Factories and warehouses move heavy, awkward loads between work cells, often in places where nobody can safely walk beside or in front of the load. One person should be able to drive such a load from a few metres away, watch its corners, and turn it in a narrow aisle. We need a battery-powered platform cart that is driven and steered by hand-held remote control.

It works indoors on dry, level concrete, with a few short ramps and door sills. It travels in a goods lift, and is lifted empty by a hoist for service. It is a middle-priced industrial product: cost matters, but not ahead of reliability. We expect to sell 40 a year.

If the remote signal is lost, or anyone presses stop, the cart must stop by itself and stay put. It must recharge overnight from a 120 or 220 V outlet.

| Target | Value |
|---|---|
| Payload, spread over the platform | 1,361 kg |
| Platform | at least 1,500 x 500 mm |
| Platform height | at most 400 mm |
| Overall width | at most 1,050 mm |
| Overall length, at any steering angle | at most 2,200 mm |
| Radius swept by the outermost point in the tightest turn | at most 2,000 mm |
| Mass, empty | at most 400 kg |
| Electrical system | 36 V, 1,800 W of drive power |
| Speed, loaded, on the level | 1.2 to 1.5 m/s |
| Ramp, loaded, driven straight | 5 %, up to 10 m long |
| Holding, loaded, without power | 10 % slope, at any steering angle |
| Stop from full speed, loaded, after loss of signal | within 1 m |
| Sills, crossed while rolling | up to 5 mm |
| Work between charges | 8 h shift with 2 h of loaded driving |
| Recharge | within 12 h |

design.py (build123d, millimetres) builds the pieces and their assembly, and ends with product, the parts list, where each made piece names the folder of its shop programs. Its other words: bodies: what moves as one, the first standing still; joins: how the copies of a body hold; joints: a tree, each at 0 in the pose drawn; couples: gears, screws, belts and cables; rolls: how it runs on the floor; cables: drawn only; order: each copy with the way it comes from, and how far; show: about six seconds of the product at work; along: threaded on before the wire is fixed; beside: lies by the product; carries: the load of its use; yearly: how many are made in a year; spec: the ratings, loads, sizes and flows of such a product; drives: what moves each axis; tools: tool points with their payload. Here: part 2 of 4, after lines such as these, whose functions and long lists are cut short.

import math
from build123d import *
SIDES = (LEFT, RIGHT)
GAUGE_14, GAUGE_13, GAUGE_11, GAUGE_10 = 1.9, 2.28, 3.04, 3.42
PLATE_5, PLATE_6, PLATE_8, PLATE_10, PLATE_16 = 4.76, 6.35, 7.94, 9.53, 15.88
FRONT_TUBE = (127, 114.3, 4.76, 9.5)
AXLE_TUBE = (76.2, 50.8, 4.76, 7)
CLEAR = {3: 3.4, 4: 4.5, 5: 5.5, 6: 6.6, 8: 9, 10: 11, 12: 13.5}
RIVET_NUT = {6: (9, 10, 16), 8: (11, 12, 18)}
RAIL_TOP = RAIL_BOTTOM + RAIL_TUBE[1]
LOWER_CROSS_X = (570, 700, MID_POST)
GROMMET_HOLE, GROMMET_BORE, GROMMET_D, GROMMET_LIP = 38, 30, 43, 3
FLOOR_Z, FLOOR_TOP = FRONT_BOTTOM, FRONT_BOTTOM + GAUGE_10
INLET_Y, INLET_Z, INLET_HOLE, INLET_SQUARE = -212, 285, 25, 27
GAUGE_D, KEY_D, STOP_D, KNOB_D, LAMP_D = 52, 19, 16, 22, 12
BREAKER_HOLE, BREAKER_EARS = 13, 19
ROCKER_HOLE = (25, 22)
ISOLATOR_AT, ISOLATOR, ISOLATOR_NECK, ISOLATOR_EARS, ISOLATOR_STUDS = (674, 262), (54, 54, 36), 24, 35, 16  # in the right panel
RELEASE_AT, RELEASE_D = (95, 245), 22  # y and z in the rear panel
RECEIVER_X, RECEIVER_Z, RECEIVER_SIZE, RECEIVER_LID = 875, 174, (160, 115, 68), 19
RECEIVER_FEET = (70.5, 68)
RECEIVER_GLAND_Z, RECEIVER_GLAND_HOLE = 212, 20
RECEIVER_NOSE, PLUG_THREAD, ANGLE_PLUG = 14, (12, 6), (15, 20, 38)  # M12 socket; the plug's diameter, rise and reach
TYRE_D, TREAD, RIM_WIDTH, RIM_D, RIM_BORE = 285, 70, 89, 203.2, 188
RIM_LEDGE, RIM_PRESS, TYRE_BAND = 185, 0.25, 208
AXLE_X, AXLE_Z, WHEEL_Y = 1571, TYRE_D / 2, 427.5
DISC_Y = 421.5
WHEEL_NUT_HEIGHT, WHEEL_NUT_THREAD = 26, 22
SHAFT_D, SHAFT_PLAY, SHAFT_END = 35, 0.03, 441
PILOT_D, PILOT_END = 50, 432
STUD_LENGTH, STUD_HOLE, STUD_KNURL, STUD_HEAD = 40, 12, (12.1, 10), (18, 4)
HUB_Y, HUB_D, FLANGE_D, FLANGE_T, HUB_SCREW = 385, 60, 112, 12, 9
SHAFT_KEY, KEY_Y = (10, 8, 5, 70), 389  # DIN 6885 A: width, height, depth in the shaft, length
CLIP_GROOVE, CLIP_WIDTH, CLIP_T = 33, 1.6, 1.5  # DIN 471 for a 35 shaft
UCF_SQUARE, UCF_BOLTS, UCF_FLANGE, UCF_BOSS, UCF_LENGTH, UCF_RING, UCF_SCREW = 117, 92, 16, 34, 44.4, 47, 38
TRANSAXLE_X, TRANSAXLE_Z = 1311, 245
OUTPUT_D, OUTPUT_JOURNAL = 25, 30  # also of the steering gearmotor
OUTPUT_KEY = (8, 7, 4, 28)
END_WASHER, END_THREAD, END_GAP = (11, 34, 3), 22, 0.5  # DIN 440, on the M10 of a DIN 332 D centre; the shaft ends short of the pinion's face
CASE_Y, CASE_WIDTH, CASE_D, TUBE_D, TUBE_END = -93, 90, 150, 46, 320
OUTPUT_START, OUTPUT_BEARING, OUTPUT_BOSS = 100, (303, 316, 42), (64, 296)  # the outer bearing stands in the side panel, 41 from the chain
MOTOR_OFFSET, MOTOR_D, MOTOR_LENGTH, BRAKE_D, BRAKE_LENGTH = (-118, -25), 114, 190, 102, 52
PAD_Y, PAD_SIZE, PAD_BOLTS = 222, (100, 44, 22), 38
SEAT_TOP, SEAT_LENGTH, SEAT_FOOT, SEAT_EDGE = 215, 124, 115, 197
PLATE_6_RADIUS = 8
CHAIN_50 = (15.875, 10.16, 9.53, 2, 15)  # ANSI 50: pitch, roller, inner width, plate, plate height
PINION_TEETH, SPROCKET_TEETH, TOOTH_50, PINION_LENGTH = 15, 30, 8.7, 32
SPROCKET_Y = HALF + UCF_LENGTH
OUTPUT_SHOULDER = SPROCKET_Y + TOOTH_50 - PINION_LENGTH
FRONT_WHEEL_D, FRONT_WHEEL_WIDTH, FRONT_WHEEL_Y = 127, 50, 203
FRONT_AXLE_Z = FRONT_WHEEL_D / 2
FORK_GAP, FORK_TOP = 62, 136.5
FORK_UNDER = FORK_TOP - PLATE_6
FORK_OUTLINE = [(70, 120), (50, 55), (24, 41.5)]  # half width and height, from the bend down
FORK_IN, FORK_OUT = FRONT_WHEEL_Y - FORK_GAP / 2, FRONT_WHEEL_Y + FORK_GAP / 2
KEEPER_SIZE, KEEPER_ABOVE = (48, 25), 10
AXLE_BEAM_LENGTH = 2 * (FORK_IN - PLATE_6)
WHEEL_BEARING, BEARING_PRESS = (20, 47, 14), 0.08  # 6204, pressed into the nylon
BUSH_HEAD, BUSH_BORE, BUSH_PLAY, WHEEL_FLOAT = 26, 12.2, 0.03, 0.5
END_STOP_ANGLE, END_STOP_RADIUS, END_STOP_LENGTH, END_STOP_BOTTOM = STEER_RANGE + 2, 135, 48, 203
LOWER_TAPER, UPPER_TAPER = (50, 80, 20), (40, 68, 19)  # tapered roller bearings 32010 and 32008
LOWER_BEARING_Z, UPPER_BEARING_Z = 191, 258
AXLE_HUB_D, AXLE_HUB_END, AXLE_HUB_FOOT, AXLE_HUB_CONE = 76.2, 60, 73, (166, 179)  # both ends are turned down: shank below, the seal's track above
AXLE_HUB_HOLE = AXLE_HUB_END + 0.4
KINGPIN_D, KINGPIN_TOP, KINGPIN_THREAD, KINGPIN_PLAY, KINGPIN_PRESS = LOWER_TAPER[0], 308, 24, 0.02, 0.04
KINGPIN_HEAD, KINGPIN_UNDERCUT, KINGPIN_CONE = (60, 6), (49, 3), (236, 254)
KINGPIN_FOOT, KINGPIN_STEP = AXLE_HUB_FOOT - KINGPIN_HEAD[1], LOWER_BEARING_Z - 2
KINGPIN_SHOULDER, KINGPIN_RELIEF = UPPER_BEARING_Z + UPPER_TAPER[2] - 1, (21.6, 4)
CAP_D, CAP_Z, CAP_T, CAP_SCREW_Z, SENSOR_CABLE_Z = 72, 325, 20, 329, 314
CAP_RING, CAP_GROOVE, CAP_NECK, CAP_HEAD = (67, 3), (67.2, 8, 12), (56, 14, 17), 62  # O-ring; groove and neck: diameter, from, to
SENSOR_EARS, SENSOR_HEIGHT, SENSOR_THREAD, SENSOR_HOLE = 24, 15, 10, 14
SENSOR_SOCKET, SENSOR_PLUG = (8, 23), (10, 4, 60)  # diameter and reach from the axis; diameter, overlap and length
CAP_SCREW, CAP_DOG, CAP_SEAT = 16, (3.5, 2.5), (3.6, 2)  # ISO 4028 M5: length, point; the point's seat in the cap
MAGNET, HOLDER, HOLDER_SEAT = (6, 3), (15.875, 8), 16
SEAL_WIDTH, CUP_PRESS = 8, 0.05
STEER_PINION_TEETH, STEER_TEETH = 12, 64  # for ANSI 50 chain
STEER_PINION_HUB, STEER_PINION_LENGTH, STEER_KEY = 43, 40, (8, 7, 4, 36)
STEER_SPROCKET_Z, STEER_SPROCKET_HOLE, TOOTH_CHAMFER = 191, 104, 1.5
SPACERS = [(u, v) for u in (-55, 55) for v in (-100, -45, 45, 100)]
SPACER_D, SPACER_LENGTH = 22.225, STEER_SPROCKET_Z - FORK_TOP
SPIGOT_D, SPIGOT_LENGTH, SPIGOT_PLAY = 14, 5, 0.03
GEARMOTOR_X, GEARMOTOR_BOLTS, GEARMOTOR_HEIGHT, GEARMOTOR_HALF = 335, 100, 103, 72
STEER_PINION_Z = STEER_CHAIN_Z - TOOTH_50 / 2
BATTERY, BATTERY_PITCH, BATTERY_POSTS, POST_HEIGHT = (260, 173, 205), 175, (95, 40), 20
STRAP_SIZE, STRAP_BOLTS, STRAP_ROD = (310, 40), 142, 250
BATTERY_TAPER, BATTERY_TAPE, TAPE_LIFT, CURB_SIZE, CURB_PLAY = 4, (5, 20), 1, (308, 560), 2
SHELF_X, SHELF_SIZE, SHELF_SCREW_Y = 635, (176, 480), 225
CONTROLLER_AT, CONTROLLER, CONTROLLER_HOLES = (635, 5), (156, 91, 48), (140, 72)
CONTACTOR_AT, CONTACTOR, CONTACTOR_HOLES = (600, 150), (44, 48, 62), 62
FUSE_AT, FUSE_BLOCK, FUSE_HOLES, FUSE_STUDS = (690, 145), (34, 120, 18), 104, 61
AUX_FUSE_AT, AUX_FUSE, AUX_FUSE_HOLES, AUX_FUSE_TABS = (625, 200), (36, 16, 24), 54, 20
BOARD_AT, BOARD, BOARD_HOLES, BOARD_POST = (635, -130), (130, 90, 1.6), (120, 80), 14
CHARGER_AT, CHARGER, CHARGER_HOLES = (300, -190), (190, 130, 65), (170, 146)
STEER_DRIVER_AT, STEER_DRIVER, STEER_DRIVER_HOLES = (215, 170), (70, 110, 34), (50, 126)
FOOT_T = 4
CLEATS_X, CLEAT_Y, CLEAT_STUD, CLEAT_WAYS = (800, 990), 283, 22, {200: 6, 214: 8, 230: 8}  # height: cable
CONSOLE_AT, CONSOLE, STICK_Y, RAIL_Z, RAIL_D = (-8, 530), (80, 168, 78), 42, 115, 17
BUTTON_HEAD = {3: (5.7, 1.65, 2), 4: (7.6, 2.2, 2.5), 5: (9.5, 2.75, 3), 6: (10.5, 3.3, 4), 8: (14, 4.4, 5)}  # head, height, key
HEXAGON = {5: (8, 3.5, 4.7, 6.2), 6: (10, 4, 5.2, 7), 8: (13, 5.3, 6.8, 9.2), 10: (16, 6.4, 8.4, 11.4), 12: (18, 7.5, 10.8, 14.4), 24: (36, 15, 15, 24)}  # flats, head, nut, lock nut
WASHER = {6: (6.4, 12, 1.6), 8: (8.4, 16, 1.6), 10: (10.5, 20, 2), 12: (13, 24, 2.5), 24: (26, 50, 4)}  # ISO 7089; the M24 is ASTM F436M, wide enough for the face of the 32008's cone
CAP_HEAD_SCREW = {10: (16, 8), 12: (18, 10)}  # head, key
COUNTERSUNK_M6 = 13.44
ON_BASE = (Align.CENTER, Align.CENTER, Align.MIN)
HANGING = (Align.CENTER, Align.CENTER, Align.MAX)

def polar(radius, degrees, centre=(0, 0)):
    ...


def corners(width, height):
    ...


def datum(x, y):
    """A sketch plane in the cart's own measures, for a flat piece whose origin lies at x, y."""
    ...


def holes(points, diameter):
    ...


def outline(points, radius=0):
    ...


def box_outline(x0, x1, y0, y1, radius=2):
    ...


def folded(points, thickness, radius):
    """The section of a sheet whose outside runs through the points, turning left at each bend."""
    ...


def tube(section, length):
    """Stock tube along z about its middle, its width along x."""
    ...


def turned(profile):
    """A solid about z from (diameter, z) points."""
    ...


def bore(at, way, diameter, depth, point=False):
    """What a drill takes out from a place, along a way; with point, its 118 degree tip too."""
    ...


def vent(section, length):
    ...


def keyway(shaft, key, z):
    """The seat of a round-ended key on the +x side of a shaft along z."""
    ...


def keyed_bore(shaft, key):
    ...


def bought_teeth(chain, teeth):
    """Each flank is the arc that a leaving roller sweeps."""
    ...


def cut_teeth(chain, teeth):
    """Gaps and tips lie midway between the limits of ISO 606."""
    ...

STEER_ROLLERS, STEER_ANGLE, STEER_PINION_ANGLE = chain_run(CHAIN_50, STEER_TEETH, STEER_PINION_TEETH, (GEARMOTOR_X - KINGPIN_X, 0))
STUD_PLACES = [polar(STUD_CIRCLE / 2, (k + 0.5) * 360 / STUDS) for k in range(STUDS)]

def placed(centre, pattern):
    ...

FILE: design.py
def hub_profile():
    """Diameter and height along the hub's outside: up to the flange's rim, and on from it."""
    face, end = DISC_Y - HUB_Y, PILOT_END - HUB_Y
    back = face - FLANGE_T
    barrel = [(HUB_D - 2, 0), (HUB_D, 1), (HUB_D, back), (FLANGE_D - 2, back), (FLANGE_D, back + 1)]
    pilot = [(FLANGE_D, face - 1), (FLANGE_D - 2, face), (PILOT_D, face), (PILOT_D, end - 1), (PILOT_D - 2, end)]
    return barrel, pilot


def make_wheel_hub():
    barrel, pilot = hub_profile()
    end = pilot[-1][1]
    with BuildPart() as hub:
        add(turned([*barrel, *pilot, (SHAFT_D + 1, end), (SHAFT_D, end - 0.5), (SHAFT_D, 0.5), (SHAFT_D + 1, 0)]))
        with BuildSketch():
            add(keyed_bore(SHAFT_D, SHAFT_KEY))
            add(holes(STUD_PLACES, STUD_HOLE))
        extrude(amount=end, mode=Mode.SUBTRACT)
        add(bore((HUB_D / 2, 0, HUB_SCREW), (-1, 0, 0), 8, 11), mode=Mode.SUBTRACT)
    return hub.part


RIM_STEP = DISC_Y - (WHEEL_Y - RIM_WIDTH / 2)


def make_wheel_rim():
    """The seat of an 8 in press-on tyre, with a ledge inside for the disc."""
    d = RIM_D + RIM_PRESS
    with BuildPart() as rim:
        add(turned([(RIM_LEDGE, 0), (d - 2, 0), (d, 1), (d, RIM_WIDTH - 1), (d - 2, RIM_WIDTH), (RIM_BORE + 2, RIM_WIDTH), (RIM_BORE, RIM_WIDTH - 1), (RIM_BORE, RIM_STEP), (RIM_LEDGE, RIM_STEP)]))
    return rim.part


def make_wheel_disc():
    with BuildPart() as disc:
        with BuildSketch():
            Circle(RIM_BORE / 2 - 0.4)
            Circle(PILOT_D / 2 + 0.15, mode=Mode.SUBTRACT)
            add(holes(STUD_PLACES, CLEAR[10]), mode=Mode.SUBTRACT)
        extrude(amount=PLATE_6)
    return disc.part


# ---------------------------------------------------------------- steering axle

def fork_leg(top):
    """A fork leg's side about the wheel's axle."""
    edge = [(x, z - FRONT_AXLE_Z) for x, z in [(FORK_OUTLINE[0][0], top), *FORK_OUTLINE]]
    with BuildSketch(mode=Mode.PRIVATE) as leg:
        add(outline(edge + [(-x, z) for x, z in edge[::-1]]))
        fillet(leg.vertices().sort_by(Axis.Y)[:4], 12)
        Circle(12.5 / 2, mode=Mode.SUBTRACT)
    return leg.sketch


def make_axle_plate():
    """Spans both wheels; its ends are folded down as their outer fork legs."""
    out, top, foot = FORK_OUT + PLATE_6, FORK_TOP - FRONT_AXLE_Z, FORK_OUTLINE[-1][1] - FRONT_AXLE_Z
    with BuildPart() as plate:
        with BuildSketch(Plane.YZ):
            add(folded([(out, foot), (out, top), (-out, top), (-out, foot)], PLATE_6, PLATE_6_RADIUS))
        extrude(amount=FORK_OUTLINE[0][0], both=True)
        with BuildSketch(Plane.XZ):
            add(fork_leg(FORK_TOP))
        extrude(amount=out, both=True, mode=Mode.INTERSECT)
        with BuildSketch():
            Circle(AXLE_HUB_HOLE / 2)
            add(holes(SPACERS, SPIGOT_D))
        extrude(amount=top, mode=Mode.SUBTRACT)
    return plate.part


def make_fork_leg():
    with BuildPart() as leg:
        with BuildSketch():
            add(fork_leg(FORK_UNDER))
        extrude(amount=PLATE_6)
    return leg.part


def make_bolt_keeper():
    """Stands against a flat of the axle bolt's head, so that the bolt can't turn."""
    with BuildPart() as keeper:
        with BuildSketch():
            RectangleRounded(*KEEPER_SIZE, 2, align=(Align.CENTER, Align.MIN))
        extrude(amount=PLATE_5)
    return keeper.part


def make_axle_beam():
    with BuildPart() as beam:
        add(tube(AXLE_TUBE, AXLE_BEAM_LENGTH))
        add(vent(AXLE_TUBE, AXLE_BEAM_LENGTH), mode=Mode.SUBTRACT)
        add(bore((0, -AXLE_TUBE[1] / 2, 0), (0, 1, 0), AXLE_HUB_HOLE, AXLE_TUBE[1]), mode=Mode.SUBTRACT)
    return beam.part


def axle_hub_profile():
    """Diameter and height from the foot: the shank up to its shoulder on the axle plate, and the cone up to the seal's track."""
    end, top = AXLE_HUB_END, LOWER_BEARING_Z
    shank = [(end - 2, AXLE_HUB_FOOT), (end, AXLE_HUB_FOOT + 1), (end, FORK_TOP), (AXLE_HUB_D, FORK_TOP)]
    neck = [(AXLE_HUB_D, AXLE_HUB_CONE[0]), (end, AXLE_HUB_CONE[1]), (end, top - 1.5), (end - 1.5, top)]
    return [[(d, z - AXLE_HUB_FOOT) for d, z in rows] for rows in (shank, neck)]


def make_axle_hub():
    """Welded through the axle, then bored square to the spacers' seats. The lower bearing stands on its top; its weld sees 36 MPa when one wheel takes the whole front load."""
    shank, neck = axle_hub_profile()
    length = neck[-1][1]
    with BuildPart() as hub:
        add(turned([*shank, *neck, (KINGPIN_D + 1, length), (KINGPIN_D, length - 0.5), (KINGPIN_D, 1), (KINGPIN_D + 2, 0)]))
    return hub.part


def kingpin_profile():
    """Diameter and height from the foot: head, press seat, both bearing seats, and the thread of the adjusting nut."""
    (head, _), (undercut, run_out), (relief, width) = KINGPIN_HEAD, KINGPIN_UNDERCUT, KINGPIN_RELIEF
    tight, lower, upper = KINGPIN_D + KINGPIN_PRESS, KINGPIN_D - KINGPIN_PLAY, UPPER_TAPER[0] - KINGPIN_PLAY
    rows = [
        (head - 2, KINGPIN_FOOT), (head, KINGPIN_FOOT + 1), (head, AXLE_HUB_FOOT), (undercut, AXLE_HUB_FOOT), (undercut, AXLE_HUB_FOOT + run_out),
        (tight, AXLE_HUB_FOOT + run_out), (tight, KINGPIN_STEP - 1), (lower, KINGPIN_STEP), (lower, KINGPIN_CONE[0]), (upper, KINGPIN_CONE[1]),
        (upper, KINGPIN_SHOULDER - 1), (upper - 2, KINGPIN_SHOULDER), (relief, KINGPIN_SHOULDER), (relief, KINGPIN_SHOULDER + width),
        (KINGPIN_THREAD, KINGPIN_SHOULDER + width), (KINGPIN_THREAD, KINGPIN_TOP - 1.2), (KINGPIN_THREAD - 2.4, KINGPIN_TOP),
    ]
    return [(d, z - KINGPIN_FOOT) for d, z in rows]


def make_kingpin():
    """42CrMo4 as sold, pressed up through the hub to its head, with no weld and no shoulder where it bends: 130 MPa when one wheel takes the whole front load."""
    length = KINGPIN_TOP - KINGPIN_FOOT
    with BuildPart() as pin:
        add(turned([(0, 0), *kingpin_profile(), (0, length)]))
        add(bore((0, 0, length), (0, 0, -1), HOLDER_SEAT, HOLDER[1]), mode=Mode.SUBTRACT)
    return pin.part


def make_magnet_holder():
    """Aluminium, to keep the kingpin's steel 5 mm from the sensor's magnet."""
    with BuildPart() as holder:
        Cylinder(HOLDER[0] / 2, HOLDER[1], align=ON_BASE)
        add(bore((0, 0, HOLDER[1]), (0, 0, -1), MAGNET[0] + 0.1, MAGNET[1]), mode=Mode.SUBTRACT)
    return holder.part


END_STOP_HOLE = 12.5
SPROCKET_TOOLING = [polar(140, angle) for angle in (60, 120, 240, 300)]  # holes that hold it down while its teeth are chamfered


def tooth_tip_radius():
    return max(math.hypot(v.X, v.Y) for v in cut_teeth(CHAIN_50, STEER_TEETH).vertices())


def sprocket_outline():
    with BuildSketch(mode=Mode.PRIVATE) as plate:
        add(cut_teeth(CHAIN_50, STEER_TEETH).rotate(Axis.Z, STEER_ANGLE))
        Circle(STEER_SPROCKET_HOLE / 2, mode=Mode.SUBTRACT)
        add(holes(SPACERS, SPIGOT_D), mode=Mode.SUBTRACT)
        add(holes([(END_STOP_RADIUS, 0)], END_STOP_HOLE), mode=Mode.SUBTRACT)
        add(holes(SPROCKET_TOOLING, CLEAR[6]), mode=Mode.SUBTRACT)
        with PolarLocations(114, 6, start_angle=30):
            Circle(27, mode=Mode.SUBTRACT)
    return plate.sketch


def make_steering_sprocket():
    """Centred by the spacers' spigots in reamed holes; the tips are chamfered to lead the chain on."""
    flat, beyond = 2 * (tooth_tip_radius() - TOOTH_CHAMFER), TOOTH_CHAMFER + 1
    with BuildPart() as sprocket:
        with BuildSketch():
            add(sprocket_outline())
        extrude(amount=PLATE_8)
        add(turned([(0, 0), (flat, 0), (flat + 2 * beyond, beyond), (flat + 2 * beyond, PLATE_8 - beyond), (flat, PLATE_8), (0, PLATE_8)]), mode=Mode.INTERSECT)
    return sprocket.part


def spacer_end():
    """Diameter and height from the tip of a spigot to the spacer's body."""
    d = SPIGOT_D - SPIGOT_PLAY
    return [(d - 0.8, -SPIGOT_LENGTH), (d, 0.4 - SPIGOT_LENGTH), (d, 0), (SPACER_D - 1, 0), (SPACER_D, 0.5)]


def make_sprocket_spacer():
    """Eight share the chain's pull and its torque: 2.6 kN on the worst when the gearmotor's limiter slips."""
    half = [(CLEAR[10], -SPIGOT_LENGTH), *spacer_end()]
    with BuildPart() as spacer:
        add(turned(half + [(d, SPACER_LENGTH - z) for d, z in half[::-1]]))
    return spacer.part


BUSH_COLLAR = (FORK_GAP - FRONT_WHEEL_WIDTH - WHEEL_FLOAT) / 2
BUSH_LENGTH = FORK_GAP / 2


def bush_profile():
    seat = WHEEL_BEARING[0] - BUSH_PLAY
    return [(BUSH_HEAD, 0), (BUSH_HEAD, BUSH_COLLAR), (seat, BUSH_COLLAR), (seat, BUSH_LENGTH - 0.5), (seat - 1, BUSH_LENGTH)]


def make_axle_bush():
    """Two of these butt inside a front wheel's 6204 bearings, so that the axle bolt clamps them and not the balls."""
    with BuildPart() as bush:
        add(turned([(BUSH_BORE, 0), *bush_profile(), (BUSH_BORE, BUSH_LENGTH)]))
    return bush.part


CAP_PLAY = 0.1


def cap_profile():
    d, shoulder = CAP_D - CAP_PLAY, CAP_NECK[1]
    return [(d - 1, 0), (d, 0.5), (d, shoulder - 0.5), (d - 1, shoulder), (CAP_HEAD, shoulder), (CAP_HEAD, CAP_T - 0.5), (CAP_HEAD - 1, CAP_T)]


def make_sensor_cap():
    """Seals the kingpin housing and carries the angle sensor. A set screw's point clocks it, so it goes back as it was; it is prised out by its neck."""
    with BuildPart() as cap:
        add(turned([(0, 0), *cap_profile(), (0, CAP_T)]))
        for d, start, end in (CAP_GROOVE, CAP_NECK):
            add(turned([(d, start), (CAP_D, start), (CAP_D, end), (d, end)]), mode=Mode.SUBTRACT)
        for side in SIDES:
            add(bore((0, side * SENSOR_EARS, 0), (0, 0, 1), 4, SENSOR_THREAD), mode=Mode.SUBTRACT)
            add(bore((0, side * SENSOR_EARS, 0), (0, 0, 1), 3.3, SENSOR_THREAD + 3, point=True), mode=Mode.SUBTRACT)
        add(bore(((CAP_D - CAP_PLAY) / 2, 0, CAP_SCREW_Z - CAP_Z), (-1, 0, 0), *CAP_SEAT, point=True), mode=Mode.SUBTRACT)
    return cap.part


# ---------------------------------------------------------------- battery bay

def make_battery_strap():
    with BuildPart() as strap:
        with BuildSketch():
            RectangleRounded(*STRAP_SIZE, 8)
            add(holes([(side * STRAP_BOLTS, 0) for side in SIDES], CLEAR[8]), mode=Mode.SUBTRACT)
        extrude(amount=PLATE_6)
    return strap.part


def make_battery_curb():
    """Welded into the tray round three BCI group 24 cases of the largest size, which stand 2 apart."""
    with BuildPart() as curb:
        with BuildSketch():
            RectangleRounded(*CURB_SIZE, 8)
            RectangleRounded(BATTERY[0] + CURB_PLAY, BATTERY[1] + 2 * BATTERY_PITCH + CURB_PLAY, 3, mode=Mode.SUBTRACT)
            add(holes(corners(2 * STRAP_BOLTS, BATTERY_PITCH), CLEAR[8]), mode=Mode.SUBTRACT)
        extrude(amount=PLATE_5)
    return curb.part


SHELF_SCREWS = [(x, side * SHELF_SCREW_Y) for x in LOWER_CROSS_X[:2] for side in SIDES]
SHELF_STUDS = [
    *placed(CONTROLLER_AT, corners(*CONTROLLER_HOLES)),
    *placed(CONTACTOR_AT, [(side * CONTACTOR_HOLES / 2, 0) for side in SIDES]),
    *placed(FUSE_AT, [(0, side * FUSE_HOLES / 2) for side in SIDES]),
    *placed(AUX_FUSE_AT, [(side * AUX_FUSE_HOLES / 2, 0) for side in SIDES]),
]
BOARD_SCREWS = placed(BOARD_AT, corners(*BOARD_HOLES))
STANDOFF_HOLE = 4.2


def make_electrics_shelf():
    """Aluminium, as the traction controller's heat sink."""
    with BuildPart() as shelf:
        with BuildSketch(datum(SHELF_X, 0)):
            with Locations((SHELF_X, 0)):
                RectangleRounded(*SHELF_SIZE, 6)
            add(holes(SHELF_SCREWS, CLEAR[6]), mode=Mode.SUBTRACT)
            add(holes(SHELF_STUDS, 5), mode=Mode.SUBTRACT)
            add(holes(BOARD_SCREWS, STANDOFF_HOLE), mode=Mode.SUBTRACT)
        extrude(amount=PLATE_5)
    return shelf.part


def make_interface_board():
    """Stop chain with its start relay, precharge, speed limits by range and by steering angle, and the receiver's signals."""
    with BuildPart() as board:
        with BuildSketch():
            Rectangle(*BOARD[:2])
            add(holes(corners(*BOARD_HOLES), 3.2), mode=Mode.SUBTRACT)
        extrude(amount=BOARD[2])
    return board.part


# ---------------------------------------------------------------- bought: fasteners

def shank(d, length):
    return turned([(0, 0), (d, 0), (d, 0.12 * d - length), (0.76 * d, -length), (0, -length)])


def hexagon(flats, height):
    """A hexagon on z = 0 with its corners turned off."""
    with BuildPart(mode=Mode.PRIVATE) as prism:
        with BuildSketch():
            RegularPolygon(flats / 2, 6, major_radius=False)
        extrude(amount=height)
        edge = 0.06 * flats
        add(turned([(0, 0), (flats - 0.1, 0), (1.17 * flats, edge), (1.17 * flats, height - edge), (flats - 0.1, height), (0, height)]), mode=Mode.INTERSECT)
    return prism.part


def key_socket(flats, top):
    with BuildPart(mode=Mode.PRIVATE) as socket:
        with BuildSketch(Plane.XY.offset(top)):
            RegularPolygon(flats / 2, 6, major_radius=False)
        extrude(amount=-0.55 * flats)
    return socket.part


def make_button_screw(d, length):
    head, height, key = BUTTON_HEAD[d]
    with BuildPart() as screw:
        with BuildSketch(Plane.XZ):
            with BuildLine():
                Polyline((0.22 * head, height), (0, height), (0, 0), (head / 2, 0), (head / 2, 0.15 * height))
                RadiusArc((head / 2, 0.15 * height), (0.22 * head, height), -0.6 * head)
            make_face()
        revolve(axis=Axis.Z)
        add(shank(d, length))
        add(key_socket(key, height), mode=Mode.SUBTRACT)
    return screw.part


def make_countersunk_screw(length):
    with BuildPart() as screw:
        add(turned([(0, 0), (COUNTERSUNK_M6, 0), (6, 3 - COUNTERSUNK_M6 / 2), (0, 3 - COUNTERSUNK_M6 / 2)]))
        add(shank(6, length))
        add(key_socket(4, 0), mode=Mode.SUBTRACT)
    return screw.part


def make_bolt(d, length):
    with BuildPart() as bolt:
        add(hexagon(*HEXAGON[d][:2]))
        add(shank(d, length))
    return bolt.part


def make_cap_screw(d, length):
    head, key = CAP_HEAD_SCREW[d]
    with BuildPart() as screw:
        add(turned([(0, 0), (head, 0), (head, 0.9 * d), (head - 0.2 * d, d), (0, d)]))
        add(shank(d, length))
        add(key_socket(key, d), mode=Mode.SUBTRACT)
    return screw.part


def make_dog_screw():
    dog, point = CAP_DOG
    with BuildPart() as screw:
        add(shank(5, CAP_SCREW - point))
        Cylinder(dog / 2, CAP_SCREW, align=HANGING)
        add(key_socket(2.5, 0), mode=Mode.SUBTRACT)
    return screw.part


def make_set_screw(d, length):
    with BuildPart() as screw:
        add(shank(d, length))
        add(key_socket(d / 2, 0), mode=Mode.SUBTRACT)
    return screw.part


def make_nut(d, locking=False):
    flats, _, height, with_insert = HEXAGON[d]
    with BuildPart() as nut:
        add(hexagon(flats, height))
        if locking:
            add(turned([(0, height), (0.93 * flats, height), (0.8 * flats, with_insert), (0, with_insert)]))
        Hole(d / 2)
    return nut.part


def make_wheel_nut():
    with BuildPart() as nut:
        add(hexagon(HEXAGON[10][0], WHEEL_NUT_HEIGHT))
        add(turned([(0, 0), (WASHER[10][1], 0), (WASHER[10][1], 4), (HEXAGON[10][0], 7), (0, 7)]))
        Cylinder(10 / 2, WHEEL_NUT_THREAD, align=ON_BASE, mode=Mode.SUBTRACT)
    return nut.part


def make_rivet_nut(d):
    """z = 0 is the face that it lies flush with. The bulge that setting raises behind the wall is left off."""
    body, head, length = RIVET_NUT[d]
    with BuildPart() as nut:
        add(turned([(d, -length), (body, -length), (body, (body - head) / 2), (head, 0), (d + 0.6, 0), (d + 0.6, -length / 2), (d, -length / 2)]))
    return nut.part


def make_stud(d, length):
    """A flush clinch stud or a weld stud, standing on z = 0, without its sunk head."""
    with BuildPart() as stud:
        add(turned([(0, 0), (d, 0), (d, length - 0.6), (0.8 * d, length), (0, length)]))
    return stud.part


def make_wheel_stud():
    """z = 0 is the underside of its head; the knurl is drawn as a plain seat."""
    (head, height), (knurl, grip) = STUD_HEAD, STUD_KNURL
    with BuildPart() as stud:
        add(turned([(0, -grip), (knurl - 1, -grip), (knurl, 0.5 - grip), (knurl, 0), (head, 0), (head, height - 1), (head - 3, height), (0, height)]))
        add(shank(10, STUD_LENGTH))
    return stud.part


def make_o_ring(inside, cord):
    with BuildPart() as ring:
        Torus((inside + cord) / 2, cord / 2)
    return ring.part


def make_ring(inside, outside, thickness):
    """A washer, a standoff or one ring of a ball bearing."""
    with BuildPart() as ring:
        Cylinder(outside / 2, thickness, align=ON_BASE)
        Hole(inside / 2)
    return ring.part


def make_key(key):
    width, height, _, length = key
    with BuildPart() as bar:
        with BuildSketch(Plane.YZ):
            SlotOverall(length, width, rotation=90)
        extrude(amount=height)
    return bar.part


def make_tube_plug(section):
    """Its head lies on z = 0, the tube's end; the ribs that grip are drawn as a plain sleeve."""
    width, height, wall, radius = section
    with BuildPart() as plug:
        with BuildSketch():
            RectangleRounded(width, height, radius)
        extrude(amount=2)
        with BuildSketch():
            RectangleRounded(width - 2 * wall, height - 2 * wall, radius - wall)
            RectangleRounded(width - 2 * wall - 4, height - 2 * wall - 4, 1, mode=Mode.SUBTRACT)
        extrude(amount=-14)
    return plug.part


def make_circlip():
    with BuildPart() as clip:
        with BuildSketch():
            with Locations((-0.7, 0)):
                Circle(19.8)
            with Locations((19.3, 0)):
                RectangleRounded(6, 14, 2)
            Circle(CLIP_GROOVE / 2, mode=Mode.SUBTRACT)
            Rectangle(30, 3, align=(Align.MIN, Align.CENTER), mode=Mode.SUBTRACT)
            add(holes([(19.3, -4.2), (19.3, 4.2)], 2.5), mode=Mode.SUBTRACT)
        extrude(amount=CLIP_T)
    return clip.part


# ---------------------------------------------------------------- bought: wheels, bearings and drives

def make_tyre():
    """The rubber, bonded to its steel band."""
    shoulder = (RIM_WIDTH - TREAD) / 2
    with BuildPart() as tyre:
        add(turned([(TYRE_BAND, 0), (TYRE_D, shoulder), (TYRE_D, RIM_WIDTH - shoulder), (TYRE_BAND, RIM_WIDTH)]))
    return tyre.part


def make_front_wheel():
    """Solid cast nylon: the axle is rigid, so on an uneven floor one wheel takes the whole front load of 800 kg."""
    _, seat, depth = WHEEL_BEARING
    with BuildPart() as wheel:
        Cylinder(FRONT_WHEEL_D / 2, FRONT_WHEEL_WIDTH)
        chamfer(wheel.edges().filter_by(GeomType.CIRCLE), 4)
        Hole(seat / 2 - 3)
        for side in SIDES:
            face = side * FRONT_WHEEL_WIDTH / 2
            add(bore((0, 0, face), (0, 0, -side), seat - BEARING_PRESS, depth), mode=Mode.SUBTRACT)
            add(turned([(70, face), (74, face - side * 8), (92, face - side * 8), (96, face)]), mode=Mode.SUBTRACT)
    return wheel.part


def make_bearing_housing():
    """UCF207 with its outer ring; z = 0 is the mounting face."""
    with BuildPart() as housing:
        with BuildSketch():
            RectangleRounded(UCF_SQUARE, UCF_SQUARE, (UCF_SQUARE - UCF_BOLTS) / 2)
            add(holes(corners(UCF_BOLTS, UCF_BOLTS), 14), mode=Mode.SUBTRACT)
        extrude(amount=UCF_FLANGE)
        add(turned([(0, UCF_FLANGE), (94, UCF_FLANGE), (88, UCF_BOSS), (0, UCF_BOSS)]))
        add(turned([(0, 0), (66, 0), (66, 10), (UCF_RING + 1, 10), (UCF_RING + 1, 13.95), (60.1, 13.95), (60.1, 24.05), (UCF_RING + 1, 24.05), (UCF_RING + 1, 28), (72, 28), (72, UCF_BOSS), (0, UCF_BOSS)]), mode=Mode.SUBTRACT)
    return housing.part


UCF_SCREW_ANGLES = (120, 240)


def make_bearing_insert():
    """The inner ring with its balls, as one."""
    with BuildPart() as ring:
        add(turned([(SHAFT_D, 1.5), (UCF_RING, 1.5), (UCF_RING, 14), (60, 14), (60, 24), (UCF_RING, 24), (UCF_RING, UCF_LENGTH), (SHAFT_D, UCF_LENGTH)]))
        for angle in UCF_SCREW_ANGLES:
            add(bore((0, 0, UCF_SCREW), polar(1, angle), 8, UCF_RING), mode=Mode.SUBTRACT)
    return ring.part


def make_taper_cup(_, outside, width):
    with BuildPart() as cup:
        add(turned([(outside - 12, 0), (outside, 0), (outside, width - 4.5), (outside - 6, width - 4.5)]))
    return cup.part

def make_taper_cone(inside, outside, width):
    """The inner ring with its rollers, as one."""
    rollers = outside - 6.05
    with BuildPart() as cone:
        add(turned([(inside, 1), (rollers - 5.6, 1), (rollers, width - 4.5), (rollers, width - 2), (inside + 12, width - 2), (inside + 12, width), (inside, width)]))
    return cone.part


def make_shaft_seal():
    """As fitted, with its sprung lip on the axle hub."""
    lip, seat = AXLE_HUB_END, LOWER_TAPER[1]
    with BuildPart() as seal:
        add(turned([(seat, 0), (seat, SEAL_WIDTH), (seat - 4, SEAL_WIDTH), (seat - 4, 2), (lip + 5, 2), (lip + 4, 6.5), (lip, 6.5), (lip, 5.5), (lip + 2, 0)]))
    return seal.part


# chain, teeth, tooth width, bore, key, hub diameter, length, set screw's thread and height
WHEEL_SPROCKET = (CHAIN_50, SPROCKET_TEETH, TOOTH_50, SHAFT_D, SHAFT_KEY, HUB_D, HUB_Y - SPROCKET_Y, 8, 27)
DRIVE_PINION = (CHAIN_50, PINION_TEETH, TOOTH_50, OUTPUT_D, OUTPUT_KEY, 52, PINION_LENGTH, 8, 22)
STEER_PINION = (CHAIN_50, STEER_PINION_TEETH, TOOTH_50, OUTPUT_D, STEER_KEY, STEER_PINION_HUB, STEER_PINION_LENGTH, 6, 24)


def make_sprocket(chain, teeth, width, shaft, key, hub, length, screw, screw_z):
    with BuildPart() as sprocket:
        with BuildSketch():
            add(bought_teeth(chain, teeth))
        extrude(amount=width)
        Cylinder(hub / 2, length, align=ON_BASE)
        with BuildSketch():
            add(keyed_bore(shaft, key))
        extrude(amount=length, mode=Mode.SUBTRACT)
        add(bore((0, 0, screw_z), (1, 0, 0), screw, hub), mode=Mode.SUBTRACT)
    return sprocket.part


def make_chain(chain, rollers):
    """Inner and outer links in turn, about its middle plane; one taut piece, closed in place by its connecting link."""
    _, roller, inside, plate, height = chain
    links = [(Vector(*a), Vector(*b)) for a, b in zip(rollers, rollers[1:] + rollers[:1])]
    with BuildPart() as loop:
        with BuildSketch():
            add(holes(rollers, roller))
        extrude(amount=inside / 2, both=True)
        for layer, high in enumerate((height, height - 2)):
            with BuildSketch(Plane.XY.offset(inside / 2 + layer * plate), Plane.XY.offset(-inside / 2 - (layer + 1) * plate)):
                with Locations(*[Location((a + b) / 2, math.degrees(math.atan2((b - a).Y, (b - a).X))) for a, b in links[layer::2]]):
                    SlotCenterToCenter(chain[0], high)
            extrude(amount=plate)
    return loop.part


def make_transaxle():
    """Gear case, axle tubes and mounting pads, about the middle of the output axis."""
    pad_z, (boss, boss_y) = SEAT_TOP - TRANSAXLE_Z, OUTPUT_BOSS
    with BuildPart() as case:
        for grow, width in ((0, CASE_WIDTH), (7, 14)):
            with BuildSketch(Plane.XZ.offset(-CASE_Y)):
                big, small = CASE_D / 2 + grow, MOTOR_D / 2 + grow
                heading = math.degrees(math.atan2(MOTOR_OFFSET[1], MOTOR_OFFSET[0]))
                wrap = math.degrees(math.acos((big - small) / math.hypot(*MOTOR_OFFSET)))
                Circle(big)
                add(holes([MOTOR_OFFSET], 2 * small))
                add(outline([polar(big, heading + wrap), polar(big, heading - wrap), polar(small, heading - wrap, MOTOR_OFFSET), polar(small, heading + wrap, MOTOR_OFFSET)]))
            extrude(amount=width / 2, both=True)
        for side in SIDES:
            out, root = Plane((0, 0, 0), z_dir=(0, side, 0)), side * CASE_Y + CASE_WIDTH / 2
            add(out * turned([(0, root), (100, root), (TUBE_D, root + 34), (TUBE_D, boss_y - 20), (boss, boss_y), (boss, TUBE_END), (0, TUBE_END)]))
            with Locations((0, side * PAD_Y, pad_z)):
                Box(*PAD_SIZE, align=ON_BASE)
            with BuildSketch(Plane.XY.offset(pad_z)):
                add(holes([(u * PAD_BOLTS, side * PAD_Y) for u in SIDES], CLEAR[10]))
            extrude(amount=PAD_SIZE[2], mode=Mode.SUBTRACT)
            add(out * output_shaft(0.05, TUBE_END), mode=Mode.SUBTRACT)
    return case.part


def output_shaft(play, end):
    a, b, collar = OUTPUT_BEARING
    d = OUTPUT_JOURNAL + 2 * play
    return turned([(0, OUTPUT_START - play), (d, OUTPUT_START - play), (d, a - play), (collar + 2 * play, a - play), (collar + 2 * play, b + play), (d, b + play), (d, end), (0, end)])


OUTPUT_KEY_Y, SEAT_END = OUTPUT_SHOULDER + PINION_LENGTH / 2, PINION_LENGTH - END_GAP


def pinion_seat(length, key):
    """A gearbox's keyed shaft end for a pinion of that length, from its shoulder."""
    end = length - END_GAP
    with BuildPart(mode=Mode.PRIVATE) as seat:
        add(turned([(0, 0), (OUTPUT_D, 0), (OUTPUT_D, end - 0.5), (OUTPUT_D - 1, end), (0, end)]))
        add(bore((0, 0, end), (0, 0, -1), 10, END_THREAD), mode=Mode.SUBTRACT)
        add(keyway(OUTPUT_D, key, length / 2), mode=Mode.SUBTRACT)
    return seat.part


def make_transaxle_shaft():
    with BuildPart() as shaft:
        add(output_shaft(0, OUTPUT_SHOULDER))
        with Locations((0, 0, OUTPUT_SHOULDER)):
            add(pinion_seat(PINION_LENGTH, OUTPUT_KEY))
    return shaft.part


MOTOR_STUDS, STUD_HEIGHT = (135, 165), 12


def make_traction_motor():
    """Along z from its flange, with its two terminal studs on +x."""
    with BuildPart() as motor:
        add(turned([(0, 0), (MOTOR_D, 0), (MOTOR_D, 14), (MOTOR_D - 4, 14), (MOTOR_D - 4, MOTOR_LENGTH - 16), (MOTOR_D, MOTOR_LENGTH - 16), (MOTOR_D, MOTOR_LENGTH - 3), (MOTOR_D - 6, MOTOR_LENGTH), (0, MOTOR_LENGTH)]))
        for z in MOTOR_STUDS:
            add(bore((0, 0, z), (1, 0, 0), 18, MOTOR_D / 2 + 2))
            add(bore((0, 0, z), (1, 0, 0), 6, MOTOR_D / 2 + STUD_HEIGHT))
    return motor.part


BRAKE_LEVER, BRAKE_SOCKET, BRAKE_CABLE = 26, 59, 72


def make_motor_brake():
    """Spring-applied, with its release lever and the stop of its Bowden cable down (-x), its socket on -y, and the lever's switch and the speed pickup under the end cap."""
    with BuildPart() as brake:
        add(turned([(0, 0), (BRAKE_D, 0), (BRAKE_D, 6), (BRAKE_D - 8, 6), (BRAKE_D - 8, 12), (BRAKE_D, 12), (BRAKE_D, BRAKE_LENGTH - 10), (50, BRAKE_LENGTH - 10), (48, BRAKE_LENGTH), (0, BRAKE_LENGTH)]))
        add(bore((0, 0, BRAKE_LEVER), (-1, 0, 0), 8, BRAKE_CABLE + 6))
        Box(BRAKE_CABLE + 8, 16, 6, align=(Align.MAX, Align.CENTER, Align.MIN))
        add(bore((-BRAKE_CABLE, 0, 0), (0, 0, 1), 3, BRAKE_LEVER))
        add(bore((0, 0, BRAKE_LEVER), (0, -1, 0), 14, BRAKE_SOCKET))
    return brake.part


GEARMOTOR_WORM, GEARMOTOR_END, GEARMOTOR_CAN, GEARMOTOR_THREAD = 63, 213, 96, 22
GEARMOTOR_NECK, GEARMOTOR_FLANGE = 56, 95  # the neck's diameter, and where the motor begins


def steering_shaft(play, end):
    d = OUTPUT_JOURNAL + 2 * play
    return turned([(0, end), (d, end), (d, 28 - play), (64 + 2 * play, 28 - play), (64 + 2 * play, 52 + play), (d, 52 + play), (d, 72 + play), (0, 72 + play)])


def make_steering_gearmotor():
    """A size 63 worm gearbox about its upright output, with a friction limiter in its wheel, z = 0 its mounting face, with the motor toward +y."""
    worm = Plane((GEARMOTOR_WORM, 0, GEARMOTOR_HEIGHT / 2), z_dir=(0, 1, 0))
    half, neck, can, face, end = GEARMOTOR_HALF, GEARMOTOR_NECK, GEARMOTOR_CAN, GEARMOTOR_FLANGE, GEARMOTOR_END
    with BuildPart() as unit:
        with BuildSketch():
            add(box_outline(-half, GEARMOTOR_WORM + 39, -half, half, 12))
        extrude(amount=GEARMOTOR_HEIGHT - 4)
        Cylinder(55, GEARMOTOR_HEIGHT, align=ON_BASE)
        Cylinder(22, 3, align=HANGING)
        add(worm * turned([(0, -half - 4), (neck, -half - 4), (neck, face), (can + 2, face), (can + 2, face + 10), (can, face + 10), (can, end - 14), (can - 10, end - 8), (16, end - 8), (16, end), (0, end)]))
        add(steering_shaft(0.05, -3), mode=Mode.SUBTRACT)
        for x, y in corners(GEARMOTOR_BOLTS, GEARMOTOR_BOLTS):
            add(bore((x, y, 0), (0, 0, 1), 10, GEARMOTOR_THREAD), mode=Mode.SUBTRACT)
    return unit.part


STEER_KEY_Z, STEER_SHOULDER = STEER_PINION_Z + STEER_PINION_LENGTH / 2, STEER_PINION_Z + STEER_PINION_LENGTH - FLOOR_TOP
STEER_SHAFT_END = STEER_SHOULDER - STEER_PINION_LENGTH + END_GAP


def make_steering_shaft():
    with BuildPart() as shaft:
        add(steering_shaft(0, STEER_SHOULDER))
        with Locations(Location((0, 0, STEER_SHOULDER), (180, 0, 0))):
            add(pinion_seat(STEER_PINION_LENGTH, STEER_KEY))
    return shaft.part


# ---------------------------------------------------------------- bought: electrics

def studs(points, z, diameter, height):
    """Terminal studs with their nuts."""
    return [Location((x, y, z)) * turned([(0, 0), (2 * diameter, 0), (2 * diameter, height / 2), (diameter, height / 2), (diameter, height), (0, height)]) for x, y in points]


def foot(size, screws):
    with BuildPart(mode=Mode.PRIVATE) as plate:
        with BuildSketch():
            RectangleRounded(*size, 4)
            add(holes(screws, CLEAR[5]), mode=Mode.SUBTRACT)
        extrude(amount=FOOT_T)
    return plate.part


def block(width, depth, height, radius=4):
    with BuildPart(mode=Mode.PRIVATE) as body:
        with BuildSketch():
            RectangleRounded(width, depth, radius)
        extrude(amount=height)
    return body.part


def make_battery():
    """Its plus post lies toward -x."""
    length, width, height = BATTERY
    with BuildPart() as battery:
        add(block(length - BATTERY_TAPER, width - BATTERY_TAPER, height - 24, 8))
        with Locations((0, 0, height - 24)):
            add(block(length, width, 24, 8))
        with Locations((0, -25, height)):
            add(block(170, 36, 4))
        add(studs([(side * BATTERY_POSTS[0], BATTERY_POSTS[1]) for side in SIDES], height, 8, POST_HEIGHT))
    return battery.part


def make_battery_packing(k):
    """Foam tape round the foot of battery k (-1, 0, 1 from the left) takes up what a case lacks of the largest size; curb and neighbour squeeze it to 3."""
    thickness, height = BATTERY_TAPE
    length, width = BATTERY[0] - BATTERY_TAPER, BATTERY[1] - BATTERY_TAPER
    sides = [s * (width / 2 + thickness if s == k else BATTERY_PITCH / 2) for s in SIDES]  # between two cases it is drawn squeezed
    with BuildPart() as tape:
        with BuildSketch():
            add(box_outline(-length / 2 - thickness, length / 2 + thickness, *sides, 8 + thickness))
            RectangleRounded(length, width, 8, mode=Mode.SUBTRACT)
        extrude(amount=height)
    return tape.part


def make_terminal_boot():
    """Grips the nut of a battery post; the cable leaves at the top."""
    with BuildPart() as boot:
        add(turned([(15.4, 0), (22, 0), (22, POST_HEIGHT), (13, POST_HEIGHT + 8), (8.2, POST_HEIGHT + 8), (8.2, POST_HEIGHT + 4), (15.4, POST_HEIGHT)]))
    return boot.part


CONTROLLER_STUDS = {"plus": (-45, 28), "minus": (-15, 28), "m1": (15, 28), "m2": (45, 28)}
CONTROLLER_SOCKETS = {"logic": (15, -30), "brake": (45, -30)}


def make_traction_controller():
    length, width, height = CONTROLLER
    with BuildPart() as unit:
        add(foot((length, width), corners(*CONTROLLER_HOLES)))
        add(block(length - 32, width - 2, height, 6))
        add(studs(CONTROLLER_STUDS.values(), height, 6, STUD_HEIGHT))
        with Locations(*[(x, y, height) for x, y in CONTROLLER_SOCKETS.values()]):
            Box(20, 10, STUD_HEIGHT, align=ON_BASE)
    return unit.part


CONTACTOR_STUDS, COIL_Z = 13, 30


def make_contactor():
    """One socket, on -y, takes the leads of its coil and of its auxiliary contact."""
    with BuildPart() as unit:
        add(foot((CONTACTOR_HOLES + 14, 30), [(side * CONTACTOR_HOLES / 2, 0) for side in SIDES]))
        add(block(*CONTACTOR, 6))
        add(studs([(0, side * CONTACTOR_STUDS) for side in SIDES], CONTACTOR[2], 8, STUD_HEIGHT))
        with Locations((0, -CONTACTOR[1] / 2, COIL_Z)):
            Box(16, 16, 8)
    return unit.part


def make_main_fuse():
    with BuildPart() as unit:
        add(foot(FUSE_BLOCK[:2], [(0, side * FUSE_HOLES / 2) for side in SIDES]))
        add(block(FUSE_BLOCK[0], FUSE_STUDS + 24, FUSE_BLOCK[2]))
        add(studs([(0, side * FUSE_STUDS / 2) for side in SIDES], FUSE_BLOCK[2], 8, STUD_HEIGHT))
        with Locations((0, 0, FUSE_BLOCK[2])):
            Box(22, 34, 9, align=ON_BASE)
            Box(12, FUSE_STUDS, 2, align=ON_BASE)
    return unit.part


def make_auxiliary_fuse():
    """A blade fuse between the two tabs of its holder."""
    with BuildPart() as unit:
        add(foot((AUX_FUSE_HOLES + 12, AUX_FUSE[1]), [(side * AUX_FUSE_HOLES / 2, 0) for side in SIDES]))
        add(block(*AUX_FUSE, 3))
        with Locations((0, 0, AUX_FUSE[2])):
            Box(5, 14, 6, align=ON_BASE)
            with GridLocations(AUX_FUSE_TABS, 0, 2, 1):
                Box(2, 6.3, STUD_HEIGHT, align=ON_BASE)
    return unit.part


LUG_REACH, LUG_T = 20, 1


def make_earth_lug():
    """A ring terminal with its barrel toward +y."""
    with BuildPart() as lug:
        with BuildSketch():
            Circle(6)
            Rectangle(4, LUG_REACH, align=(Align.CENTER, Align.MIN))
            Circle(3.2, mode=Mode.SUBTRACT)
        extrude(amount=LUG_T)
        add(bore((0, LUG_REACH, 2.5), (0, -1, 0), 4.6, 9))
    return lug.part


def make_cable_cleat():
    """Stands on the rail; the motor's and the brake's cables snap into it from -y."""
    with BuildPart() as cleat:
        with BuildSketch(Plane.YZ):
            add(box_outline(-10, 10, 0, max(CLEAT_WAYS) - RAIL_TOP + 9))
            for z, d in CLEAT_WAYS.items():
                with Locations((0, z - RAIL_TOP)):
                    Circle(d / 2 + 0.1, mode=Mode.SUBTRACT)
                    Rectangle(10, 0.75 * d, align=(Align.MAX, Align.CENTER), mode=Mode.SUBTRACT)
        extrude(amount=8, both=True)
        with BuildSketch():
            add(box_outline(0, CLEAT_STUD + 9, -10, 10))
            add(holes([(CLEAT_STUD, 0)], CLEAR[6]), mode=Mode.SUBTRACT)
        extrude(amount=FOOT_T)
    return cleat.part


def make_sensor_bush():
    """Seals the kingpin housing's wall round the sensor's plug; z = 0 is the wall's outside."""
    inside = SENSOR_PLUG[0] - 0.3
    with BuildPart() as bush:
        add(turned([(inside, -11), (SENSOR_HOLE - 1, -11), (SENSOR_HOLE + 0.8, -9), (SENSOR_HOLE + 0.8, 0), (SENSOR_HOLE + 5, 0), (SENSOR_HOLE + 5, 2), (inside + 3, 4), (inside + 1, 4), (inside, 3)]))
    return bush.part


def make_sensor_plug():
    """z = 0 is the face of the sensor's socket; its grip stands out of the beam's window."""
    d, overlap, length = SENSOR_PLUG
    with BuildPart() as plug:
        add(turned([(0, 0), (SENSOR_SOCKET[0], 0), (SENSOR_SOCKET[0], -overlap), (d - 0.8, -overlap), (d, 1 - overlap), (d, length - 10), (6, length), (0, length)]))
    return plug.part


CHARGER_GLAND_Z, CHARGER_GLANDS = 26, {"mains": (-1, -22), "plus": (1, 5), "minus": (1, 25), "interlock": (1, 45)}


def make_charger():
    length, width, height = CHARGER
    with BuildPart() as unit:
        add(foot((length, CHARGER_HOLES[1] + 14), corners(*CHARGER_HOLES)))
        add(block(*CHARGER, 6))
        with Locations((0, 0, height)), GridLocations(0, 12, 1, 9):
            Box(length, 8, 10, align=HANGING, mode=Mode.SUBTRACT)
        for end, y in CHARGER_GLANDS.values():
            add(bore((0, y, CHARGER_GLAND_Z), (end, 0, 0), 16, length / 2 + 10))
    return unit.part


STEER_DRIVER_PORTS = {"sensor": (-22, -35), "signal": (22, -40), "supply": (22, -15), "return": (22, 5), "motor": (22, 35)}


def make_steering_controller():
    with BuildPart() as unit:
        add(foot((STEER_DRIVER[0], STEER_DRIVER_HOLES[1] + 14), corners(*STEER_DRIVER_HOLES)))
        add(block(*STEER_DRIVER))
        with Locations(*[(x, y, STEER_DRIVER[2]) for x, y in STEER_DRIVER_PORTS.values()]):
            Box(10, 14, 8, align=ON_BASE)
    return unit.part


def make_angle_sensor():
    """Hangs from z = 0 over the kingpin's magnet."""
    with BuildPart() as sensor:
        Cylinder(18, SENSOR_HEIGHT, align=HANGING)
        with BuildSketch():
            SlotCenterToCenter(2 * SENSOR_EARS, 11, rotation=90)
            add(holes([(0, side * SENSOR_EARS) for side in SIDES], CLEAR[4]), mode=Mode.SUBTRACT)
        extrude(amount=-FOOT_T)
        add(bore((0, 0, SENSOR_CABLE_Z - CAP_Z), (1, 0, 0), *SENSOR_SOCKET))
    return sensor.part


INLET_FLANGE, INLET_DEPTH = (36, 5), 30


def make_charge_inlet():
    """z = 0 lies against the inside of the front wall."""
    with BuildPart() as inlet:
        with BuildSketch():
            RectangleRounded(INLET_FLANGE[0], INLET_FLANGE[0], 3)
            add(holes(corners(INLET_SQUARE, INLET_SQUARE), 3), mode=Mode.SUBTRACT)
        extrude(amount=-INLET_FLANGE[1])
        add(turned([(0, -INLET_DEPTH), (INLET_HOLE - 0.4, -INLET_DEPTH), (INLET_HOLE - 0.4, FRONT_TUBE[2]), (21, FRONT_TUBE[2]), (21, 3.5), (0, 3.5)]))
    return inlet.part


def make_grommet():
    with BuildPart() as grommet:
        lip, wall = GROMMET_LIP, PLATE_6
        add(turned([(GROMMET_BORE, -lip), (GROMMET_HOLE + 1, -lip), (GROMMET_D, 0), (GROMMET_HOLE, 0), (GROMMET_HOLE, wall), (GROMMET_D, wall), (GROMMET_HOLE + 1, wall + lip), (GROMMET_BORE, wall + lip)]))
    return grommet.part


DEVICE_DEPTH, RING_NUT = 36, 4


def panel_device(barrel, front):
    """A threaded barrel behind z = 0, the panel's face, that ends in its socket; front is the profile ahead of the panel."""
    return turned([(0, -DEVICE_DEPTH), (8, -DEVICE_DEPTH), (8, 6 - DEVICE_DEPTH), (barrel, 6 - DEVICE_DEPTH), (barrel, 0), *front, (0, front[-1][1])])


def make_ring_nut(thread, wall=3):
    with BuildPart() as nut:
        with BuildSketch():
            Circle(thread / 2 + wall)
            with PolarLocations(thread / 2 + wall + 1, 8):
                Circle(1.8, mode=Mode.SUBTRACT)
            Circle(thread / 2, mode=Mode.SUBTRACT)
        extrude(amount=RING_NUT)
    return nut.part


def make_gauge():
    with BuildPart() as gauge:
        add(panel_device(GAUGE_D, [(58, 0), (58, 2), (54, 5), (46, 5), (41, 3.1), (43.2, 3.1), (43.2, 2)]))
    return gauge.part


def make_gauge_face():
    with BuildPart() as face:
        Cylinder(21.5, 1, align=ON_BASE)
        with Locations((0, 6, 1)), GridLocations(3.2, 0, 10, 1):
            Box(2, 7, 0.4, align=HANGING, mode=Mode.SUBTRACT)
        with Locations((0, -8, 1)):
            Box(22, 7, 0.4, align=HANGING, mode=Mode.SUBTRACT)
    return face.part


def make_key_switch():
    with BuildPart() as switch:
        add(panel_device(KEY_D, [(23, 0), (23, 2), (20, 4), (14, 4), (14, 3.4)]))
        with Locations((0, 0, 4)):
            Box(2.2, 10, 6, align=HANGING, mode=Mode.SUBTRACT)
    return switch.part


def make_stop_button():
    with BuildPart() as button:
        add(panel_device(STOP_D, [(22, 0), (22, 2), (20, 3), (15, 3), (15, 5), (13, 6)]))
    return button.part


def make_run_lamp():
    with BuildPart() as lamp:
        add(panel_device(LAMP_D, [(15, 0), (15, 1), (13, 2), (9, 2), (6, 3)]))
    return lamp.part


def make_speed_dial():
    with BuildPart() as dial:
        add(panel_device(KNOB_D, [(36, 0), (36, 1.5)]))
        with PolarLocations(15, 11, start_angle=-60, angular_range=300, endpoint=True), Locations((0, 0, 1.5)):
            Box(4, 0.6, 0.3, align=HANGING, mode=Mode.SUBTRACT)
    return dial.part


def make_speed_knob():
    with BuildPart() as knob:
        add(turned([(0, 0), (24, 0), (24, 4), (18, 6), (16, 20), (14, 21), (0, 21)]))
        with PolarLocations(9.6, 10), Locations((0, 0, 7)):
            Cylinder(1.8, 14, align=ON_BASE, mode=Mode.SUBTRACT)
    return knob.part


BREAKER_DEPTH = 44


def make_breaker(button):
    """z = 0 lies against the panel's back."""
    with BuildPart() as breaker:
        with BuildSketch():
            SlotCenterToCenter(2 * BREAKER_EARS, 12)
            add(holes([(side * BREAKER_EARS, 0) for side in SIDES], 4), mode=Mode.SUBTRACT)
        extrude(amount=-FOOT_T)
        Box(26, 20, BREAKER_DEPTH - 6, align=HANGING)
        with GridLocations(14, 0, 2, 1):
            Box(2, 6.3, BREAKER_DEPTH, align=HANGING)
        Cylinder(BREAKER_HOLE / 2 - 0.5, GAUGE_11 + 1, align=ON_BASE)
        Cylinder(4, GAUGE_11 + button, align=ON_BASE)
    return breaker.part


def make_range_switch():
    """Snaps into the panel on two sprung arms."""
    width, height = (size - 0.2 for size in ROCKER_HOLE)
    with BuildPart() as switch:
        Box(width + 3, height + 3, 1.5, align=ON_BASE)
        Box(width - 6, height, DEVICE_DEPTH - 12, align=HANGING)
        Box(8, 6, DEVICE_DEPTH, align=HANGING)
        with BuildSketch(Plane.XZ):
            add(outline([(-10, 1.5), (10, 1.5), (10, 4.5), (0, 2.5), (-10, 2)]))
            for side in SIDES:
                arm = [(-1, 0), (0, 0), (0, -GAUGE_11), (0.6, -GAUGE_11), (0, -9), (-3, -18), (-3, -15), (-1, -9)]
                add(outline([(side * (width / 2 + x), z) for x, z in arm]))
        extrude(amount=7, both=True)
    return switch.part


ISOLATOR_SPINDLE, KNOB_WEB, KNOB_THREAD = GAUGE_11 + 4, 5, 10


def make_isolator():
    """z = 0 lies against the panel's back, and the two M8 studs point away from it."""
    with BuildPart() as switch:
        with BuildSketch():
            SlotCenterToCenter(2 * ISOLATOR_EARS, 16)
            add(holes([(side * ISOLATOR_EARS, 0) for side in SIDES], 5), mode=Mode.SUBTRACT)
        extrude(amount=-2 * FOOT_T)
        Cylinder(ISOLATOR_NECK / 2, ISOLATOR_SPINDLE, align=ON_BASE)
        with Locations(Location((0, 0, 0), (180, 0, 0))):
            add(block(*ISOLATOR, 8))
            add(studs([(side * ISOLATOR_STUDS, 0) for side in SIDES], ISOLATOR[2], 8, POST_HEIGHT))
        add(bore((0, 0, ISOLATOR_SPINDLE), (0, 0, -1), 4, KNOB_THREAD), mode=Mode.SUBTRACT)
    return switch.part


def make_isolator_knob():
    with BuildPart() as knob:
        add(turned([(0, 0), (44, 0), (44, 4), (38, 6), (0, 6)]))
        add(block(12, 42, 18))
        add(bore((0, 0, 0), (0, 0, 1), CLEAR[4], KNOB_WEB), mode=Mode.SUBTRACT)
        add(bore((0, 0, KNOB_WEB), (0, 0, 1), 8.5, 18), mode=Mode.SUBTRACT)
    return knob.part


def make_brake_release():
    """A quarter turn draws the Bowden cable; the knob springs back when let go."""
    with BuildPart() as release:
        add(panel_device(RELEASE_D, [(44, 0), (44, 5), (38, 7)]))
        add(block(12, 42, 20))
    return release.part


def make_receiver():
    """z = 0 is its back; four feet, and a socket that reaches through the panel."""
    width, height, depth = RECEIVER_SIZE
    feet = corners(2 * RECEIVER_FEET[0], 2 * RECEIVER_FEET[1])
    with BuildPart() as case:
        add(block(width, height, depth - RECEIVER_LID, 7))
        with BuildSketch():
            with GridLocations(2 * RECEIVER_FEET[0], 0, 2, 1):
                RectangleRounded(19, 2 * RECEIVER_FEET[1] + 19, 3)
            add(holes(feet, CLEAR[5]), mode=Mode.SUBTRACT)
        extrude(amount=FOOT_T)
        for d, length in ((RECEIVER_GLAND_HOLE - 3, RECEIVER_NOSE - PLUG_THREAD[1] - 1), (PLUG_THREAD[0], RECEIVER_NOSE)):
            add(bore((0, RECEIVER_GLAND_Z - RECEIVER_Z, 0), (0, 0, -1), d, length))
    return case.part


def make_receiver_plug():
    """Angled, 11 clear of the battery; it is reached with the control panel drawn out. z = 0 is the socket's face, and the lead leaves toward -x."""
    (d, rise, reach), (thread, depth) = ANGLE_PLUG, PLUG_THREAD
    with BuildPart() as plug:
        add(turned([(0, 0), (thread, 0), (thread, -depth), (d + 1, -depth), (d + 1, 5), (d, 5), (d, rise + 4), (0, rise + 4)]))
        add(bore((0, 0, rise - 4), (-1, 0, 0), d - 3, reach))
    return plug.part


def make_receiver_lid():
    width, height, _ = RECEIVER_SIZE
    with BuildPart() as lid:
        add(block(width, height, RECEIVER_LID, 7))
        chamfer(lid.edges().group_by(Axis.Z)[-1], 2)
        chamfer(lid.edges().group_by(Axis.Z)[0], 1.5)
        for x, y in corners(width - 18, height - 18):
            add(Location((x, y, RECEIVER_LID)) * turned([(0, 0), (11, 0), (11, -5), (8, -5), (7, -3), (0, -2.5)]), mode=Mode.SUBTRACT)
    return lid.part


# ---------------------------------------------------------------- bought: transmitters

CONSOLE_STOP_Z = 17


def make_console():
    depth, width, height = CONSOLE
    seam = 54
    with BuildPart() as case:
        for z, less in ((0, 14), (24, 3), (seam, 0)):
            with BuildSketch(Plane.XY.offset(z)):
                RectangleRounded(depth - less / 2, width - 1.4 * less, 12)
        loft(ruled=True)
        add(block(depth - 12, width - 24, seam + 2, 10))
        with Locations((0, 0, seam + 2)):
            add(block(depth, width, height - seam - 2, 12))
        chamfer(case.edges().group_by(Axis.Z)[-1], 2)
        with BuildSketch(Plane.YZ.offset(5 - depth / 2)):  # battery bay
            add(outline([(-30, 70), (-30, 40), (-22, 8), (26, 8), (34, 40), (34, 70)], 5))
        extrude(amount=-8, mode=Mode.SUBTRACT)
        with BuildSketch(Plane.XZ.offset(width / 2 - 12)):  # well of the stop button
            add(box_outline(-17, 17, -10, CONSOLE_STOP_Z + 26, 9))
        extrude(amount=14, mode=Mode.SUBTRACT)
        with BuildSketch(Plane.XZ.offset(width / 2)):  # well of the start and horn buttons
            add(box_outline(-24, 24, 58, 74, 5))
        extrude(amount=-3, mode=Mode.SUBTRACT)
        for x in (-14, 14):
            add(bore((x, 0, 66), (0, -1, 0), 13, width / 2 + 3))
        with BuildSketch(Plane.YZ.offset(-depth / 2)):  # ribs of the grip over the battery bay
            with Locations((0, 70)), GridLocations(0, 5, 1, 2):
                SlotOverall(width - 36, 2)
        extrude(amount=1, mode=Mode.SUBTRACT)
        for x, y in corners(depth - 18, width - 22):  # pockets of the case's screws
            add(bore((x, y, 0), (0, 0, 1), 15, 19), mode=Mode.SUBTRACT)
        with Locations(*[(0, side * width / 2, seam) for side in SIDES]):  # seam down each end
            Box(1, 3, 14, align=HANGING, mode=Mode.SUBTRACT)
        with Locations(*[(-depth / 2, side * 50, seam + 6) for side in SIDES]):  # eyes for the belt
            Box(6, 16, 5)
            Box(2, 10, 5, align=(Align.MAX, Align.CENTER, Align.CENTER), mode=Mode.SUBTRACT)
    return case.part


def make_console_rail():
    """The guard rail on its two webs, from the console's top."""
    half = [(-66, 30), (-52, 92), (58, 95), (54, 44), (45, 20)]
    z = RAIL_Z - CONSOLE[2]
    with BuildPart() as rail:
        with BuildSketch(Plane.XY.offset(z)):
            ring = outline(half + [(x, -y) for x, y in half[::-1]], 36)
            add(ring)
            add(offset(ring, -RAIL_D, mode=Mode.PRIVATE), mode=Mode.SUBTRACT)
        extrude(amount=RAIL_D / 2, both=True)
        fillet(rail.edges().filter_by(Plane.XY), RAIL_D / 2 - 1)
        with BuildSketch(Plane.XZ), Locations((half[0][0] + RAIL_D / 2, z), (half[-1][0] - RAIL_D / 2, z)):  # where its halves meet
            Circle(RAIL_D)
            Circle(RAIL_D / 2 - 0.5, mode=Mode.SUBTRACT)
        extrude(amount=0.5, both=True, mode=Mode.SUBTRACT)
        with BuildSketch(Plane.XZ):
            add(outline([(30, 0), (38, 0), (43, z - 3), (38, z - 3)]))
            add(outline([(-38, 0), (-31, 0), (-53, z - 3), (-59, z - 3)]))
        extrude(amount=42, both=True)
    return rail.part
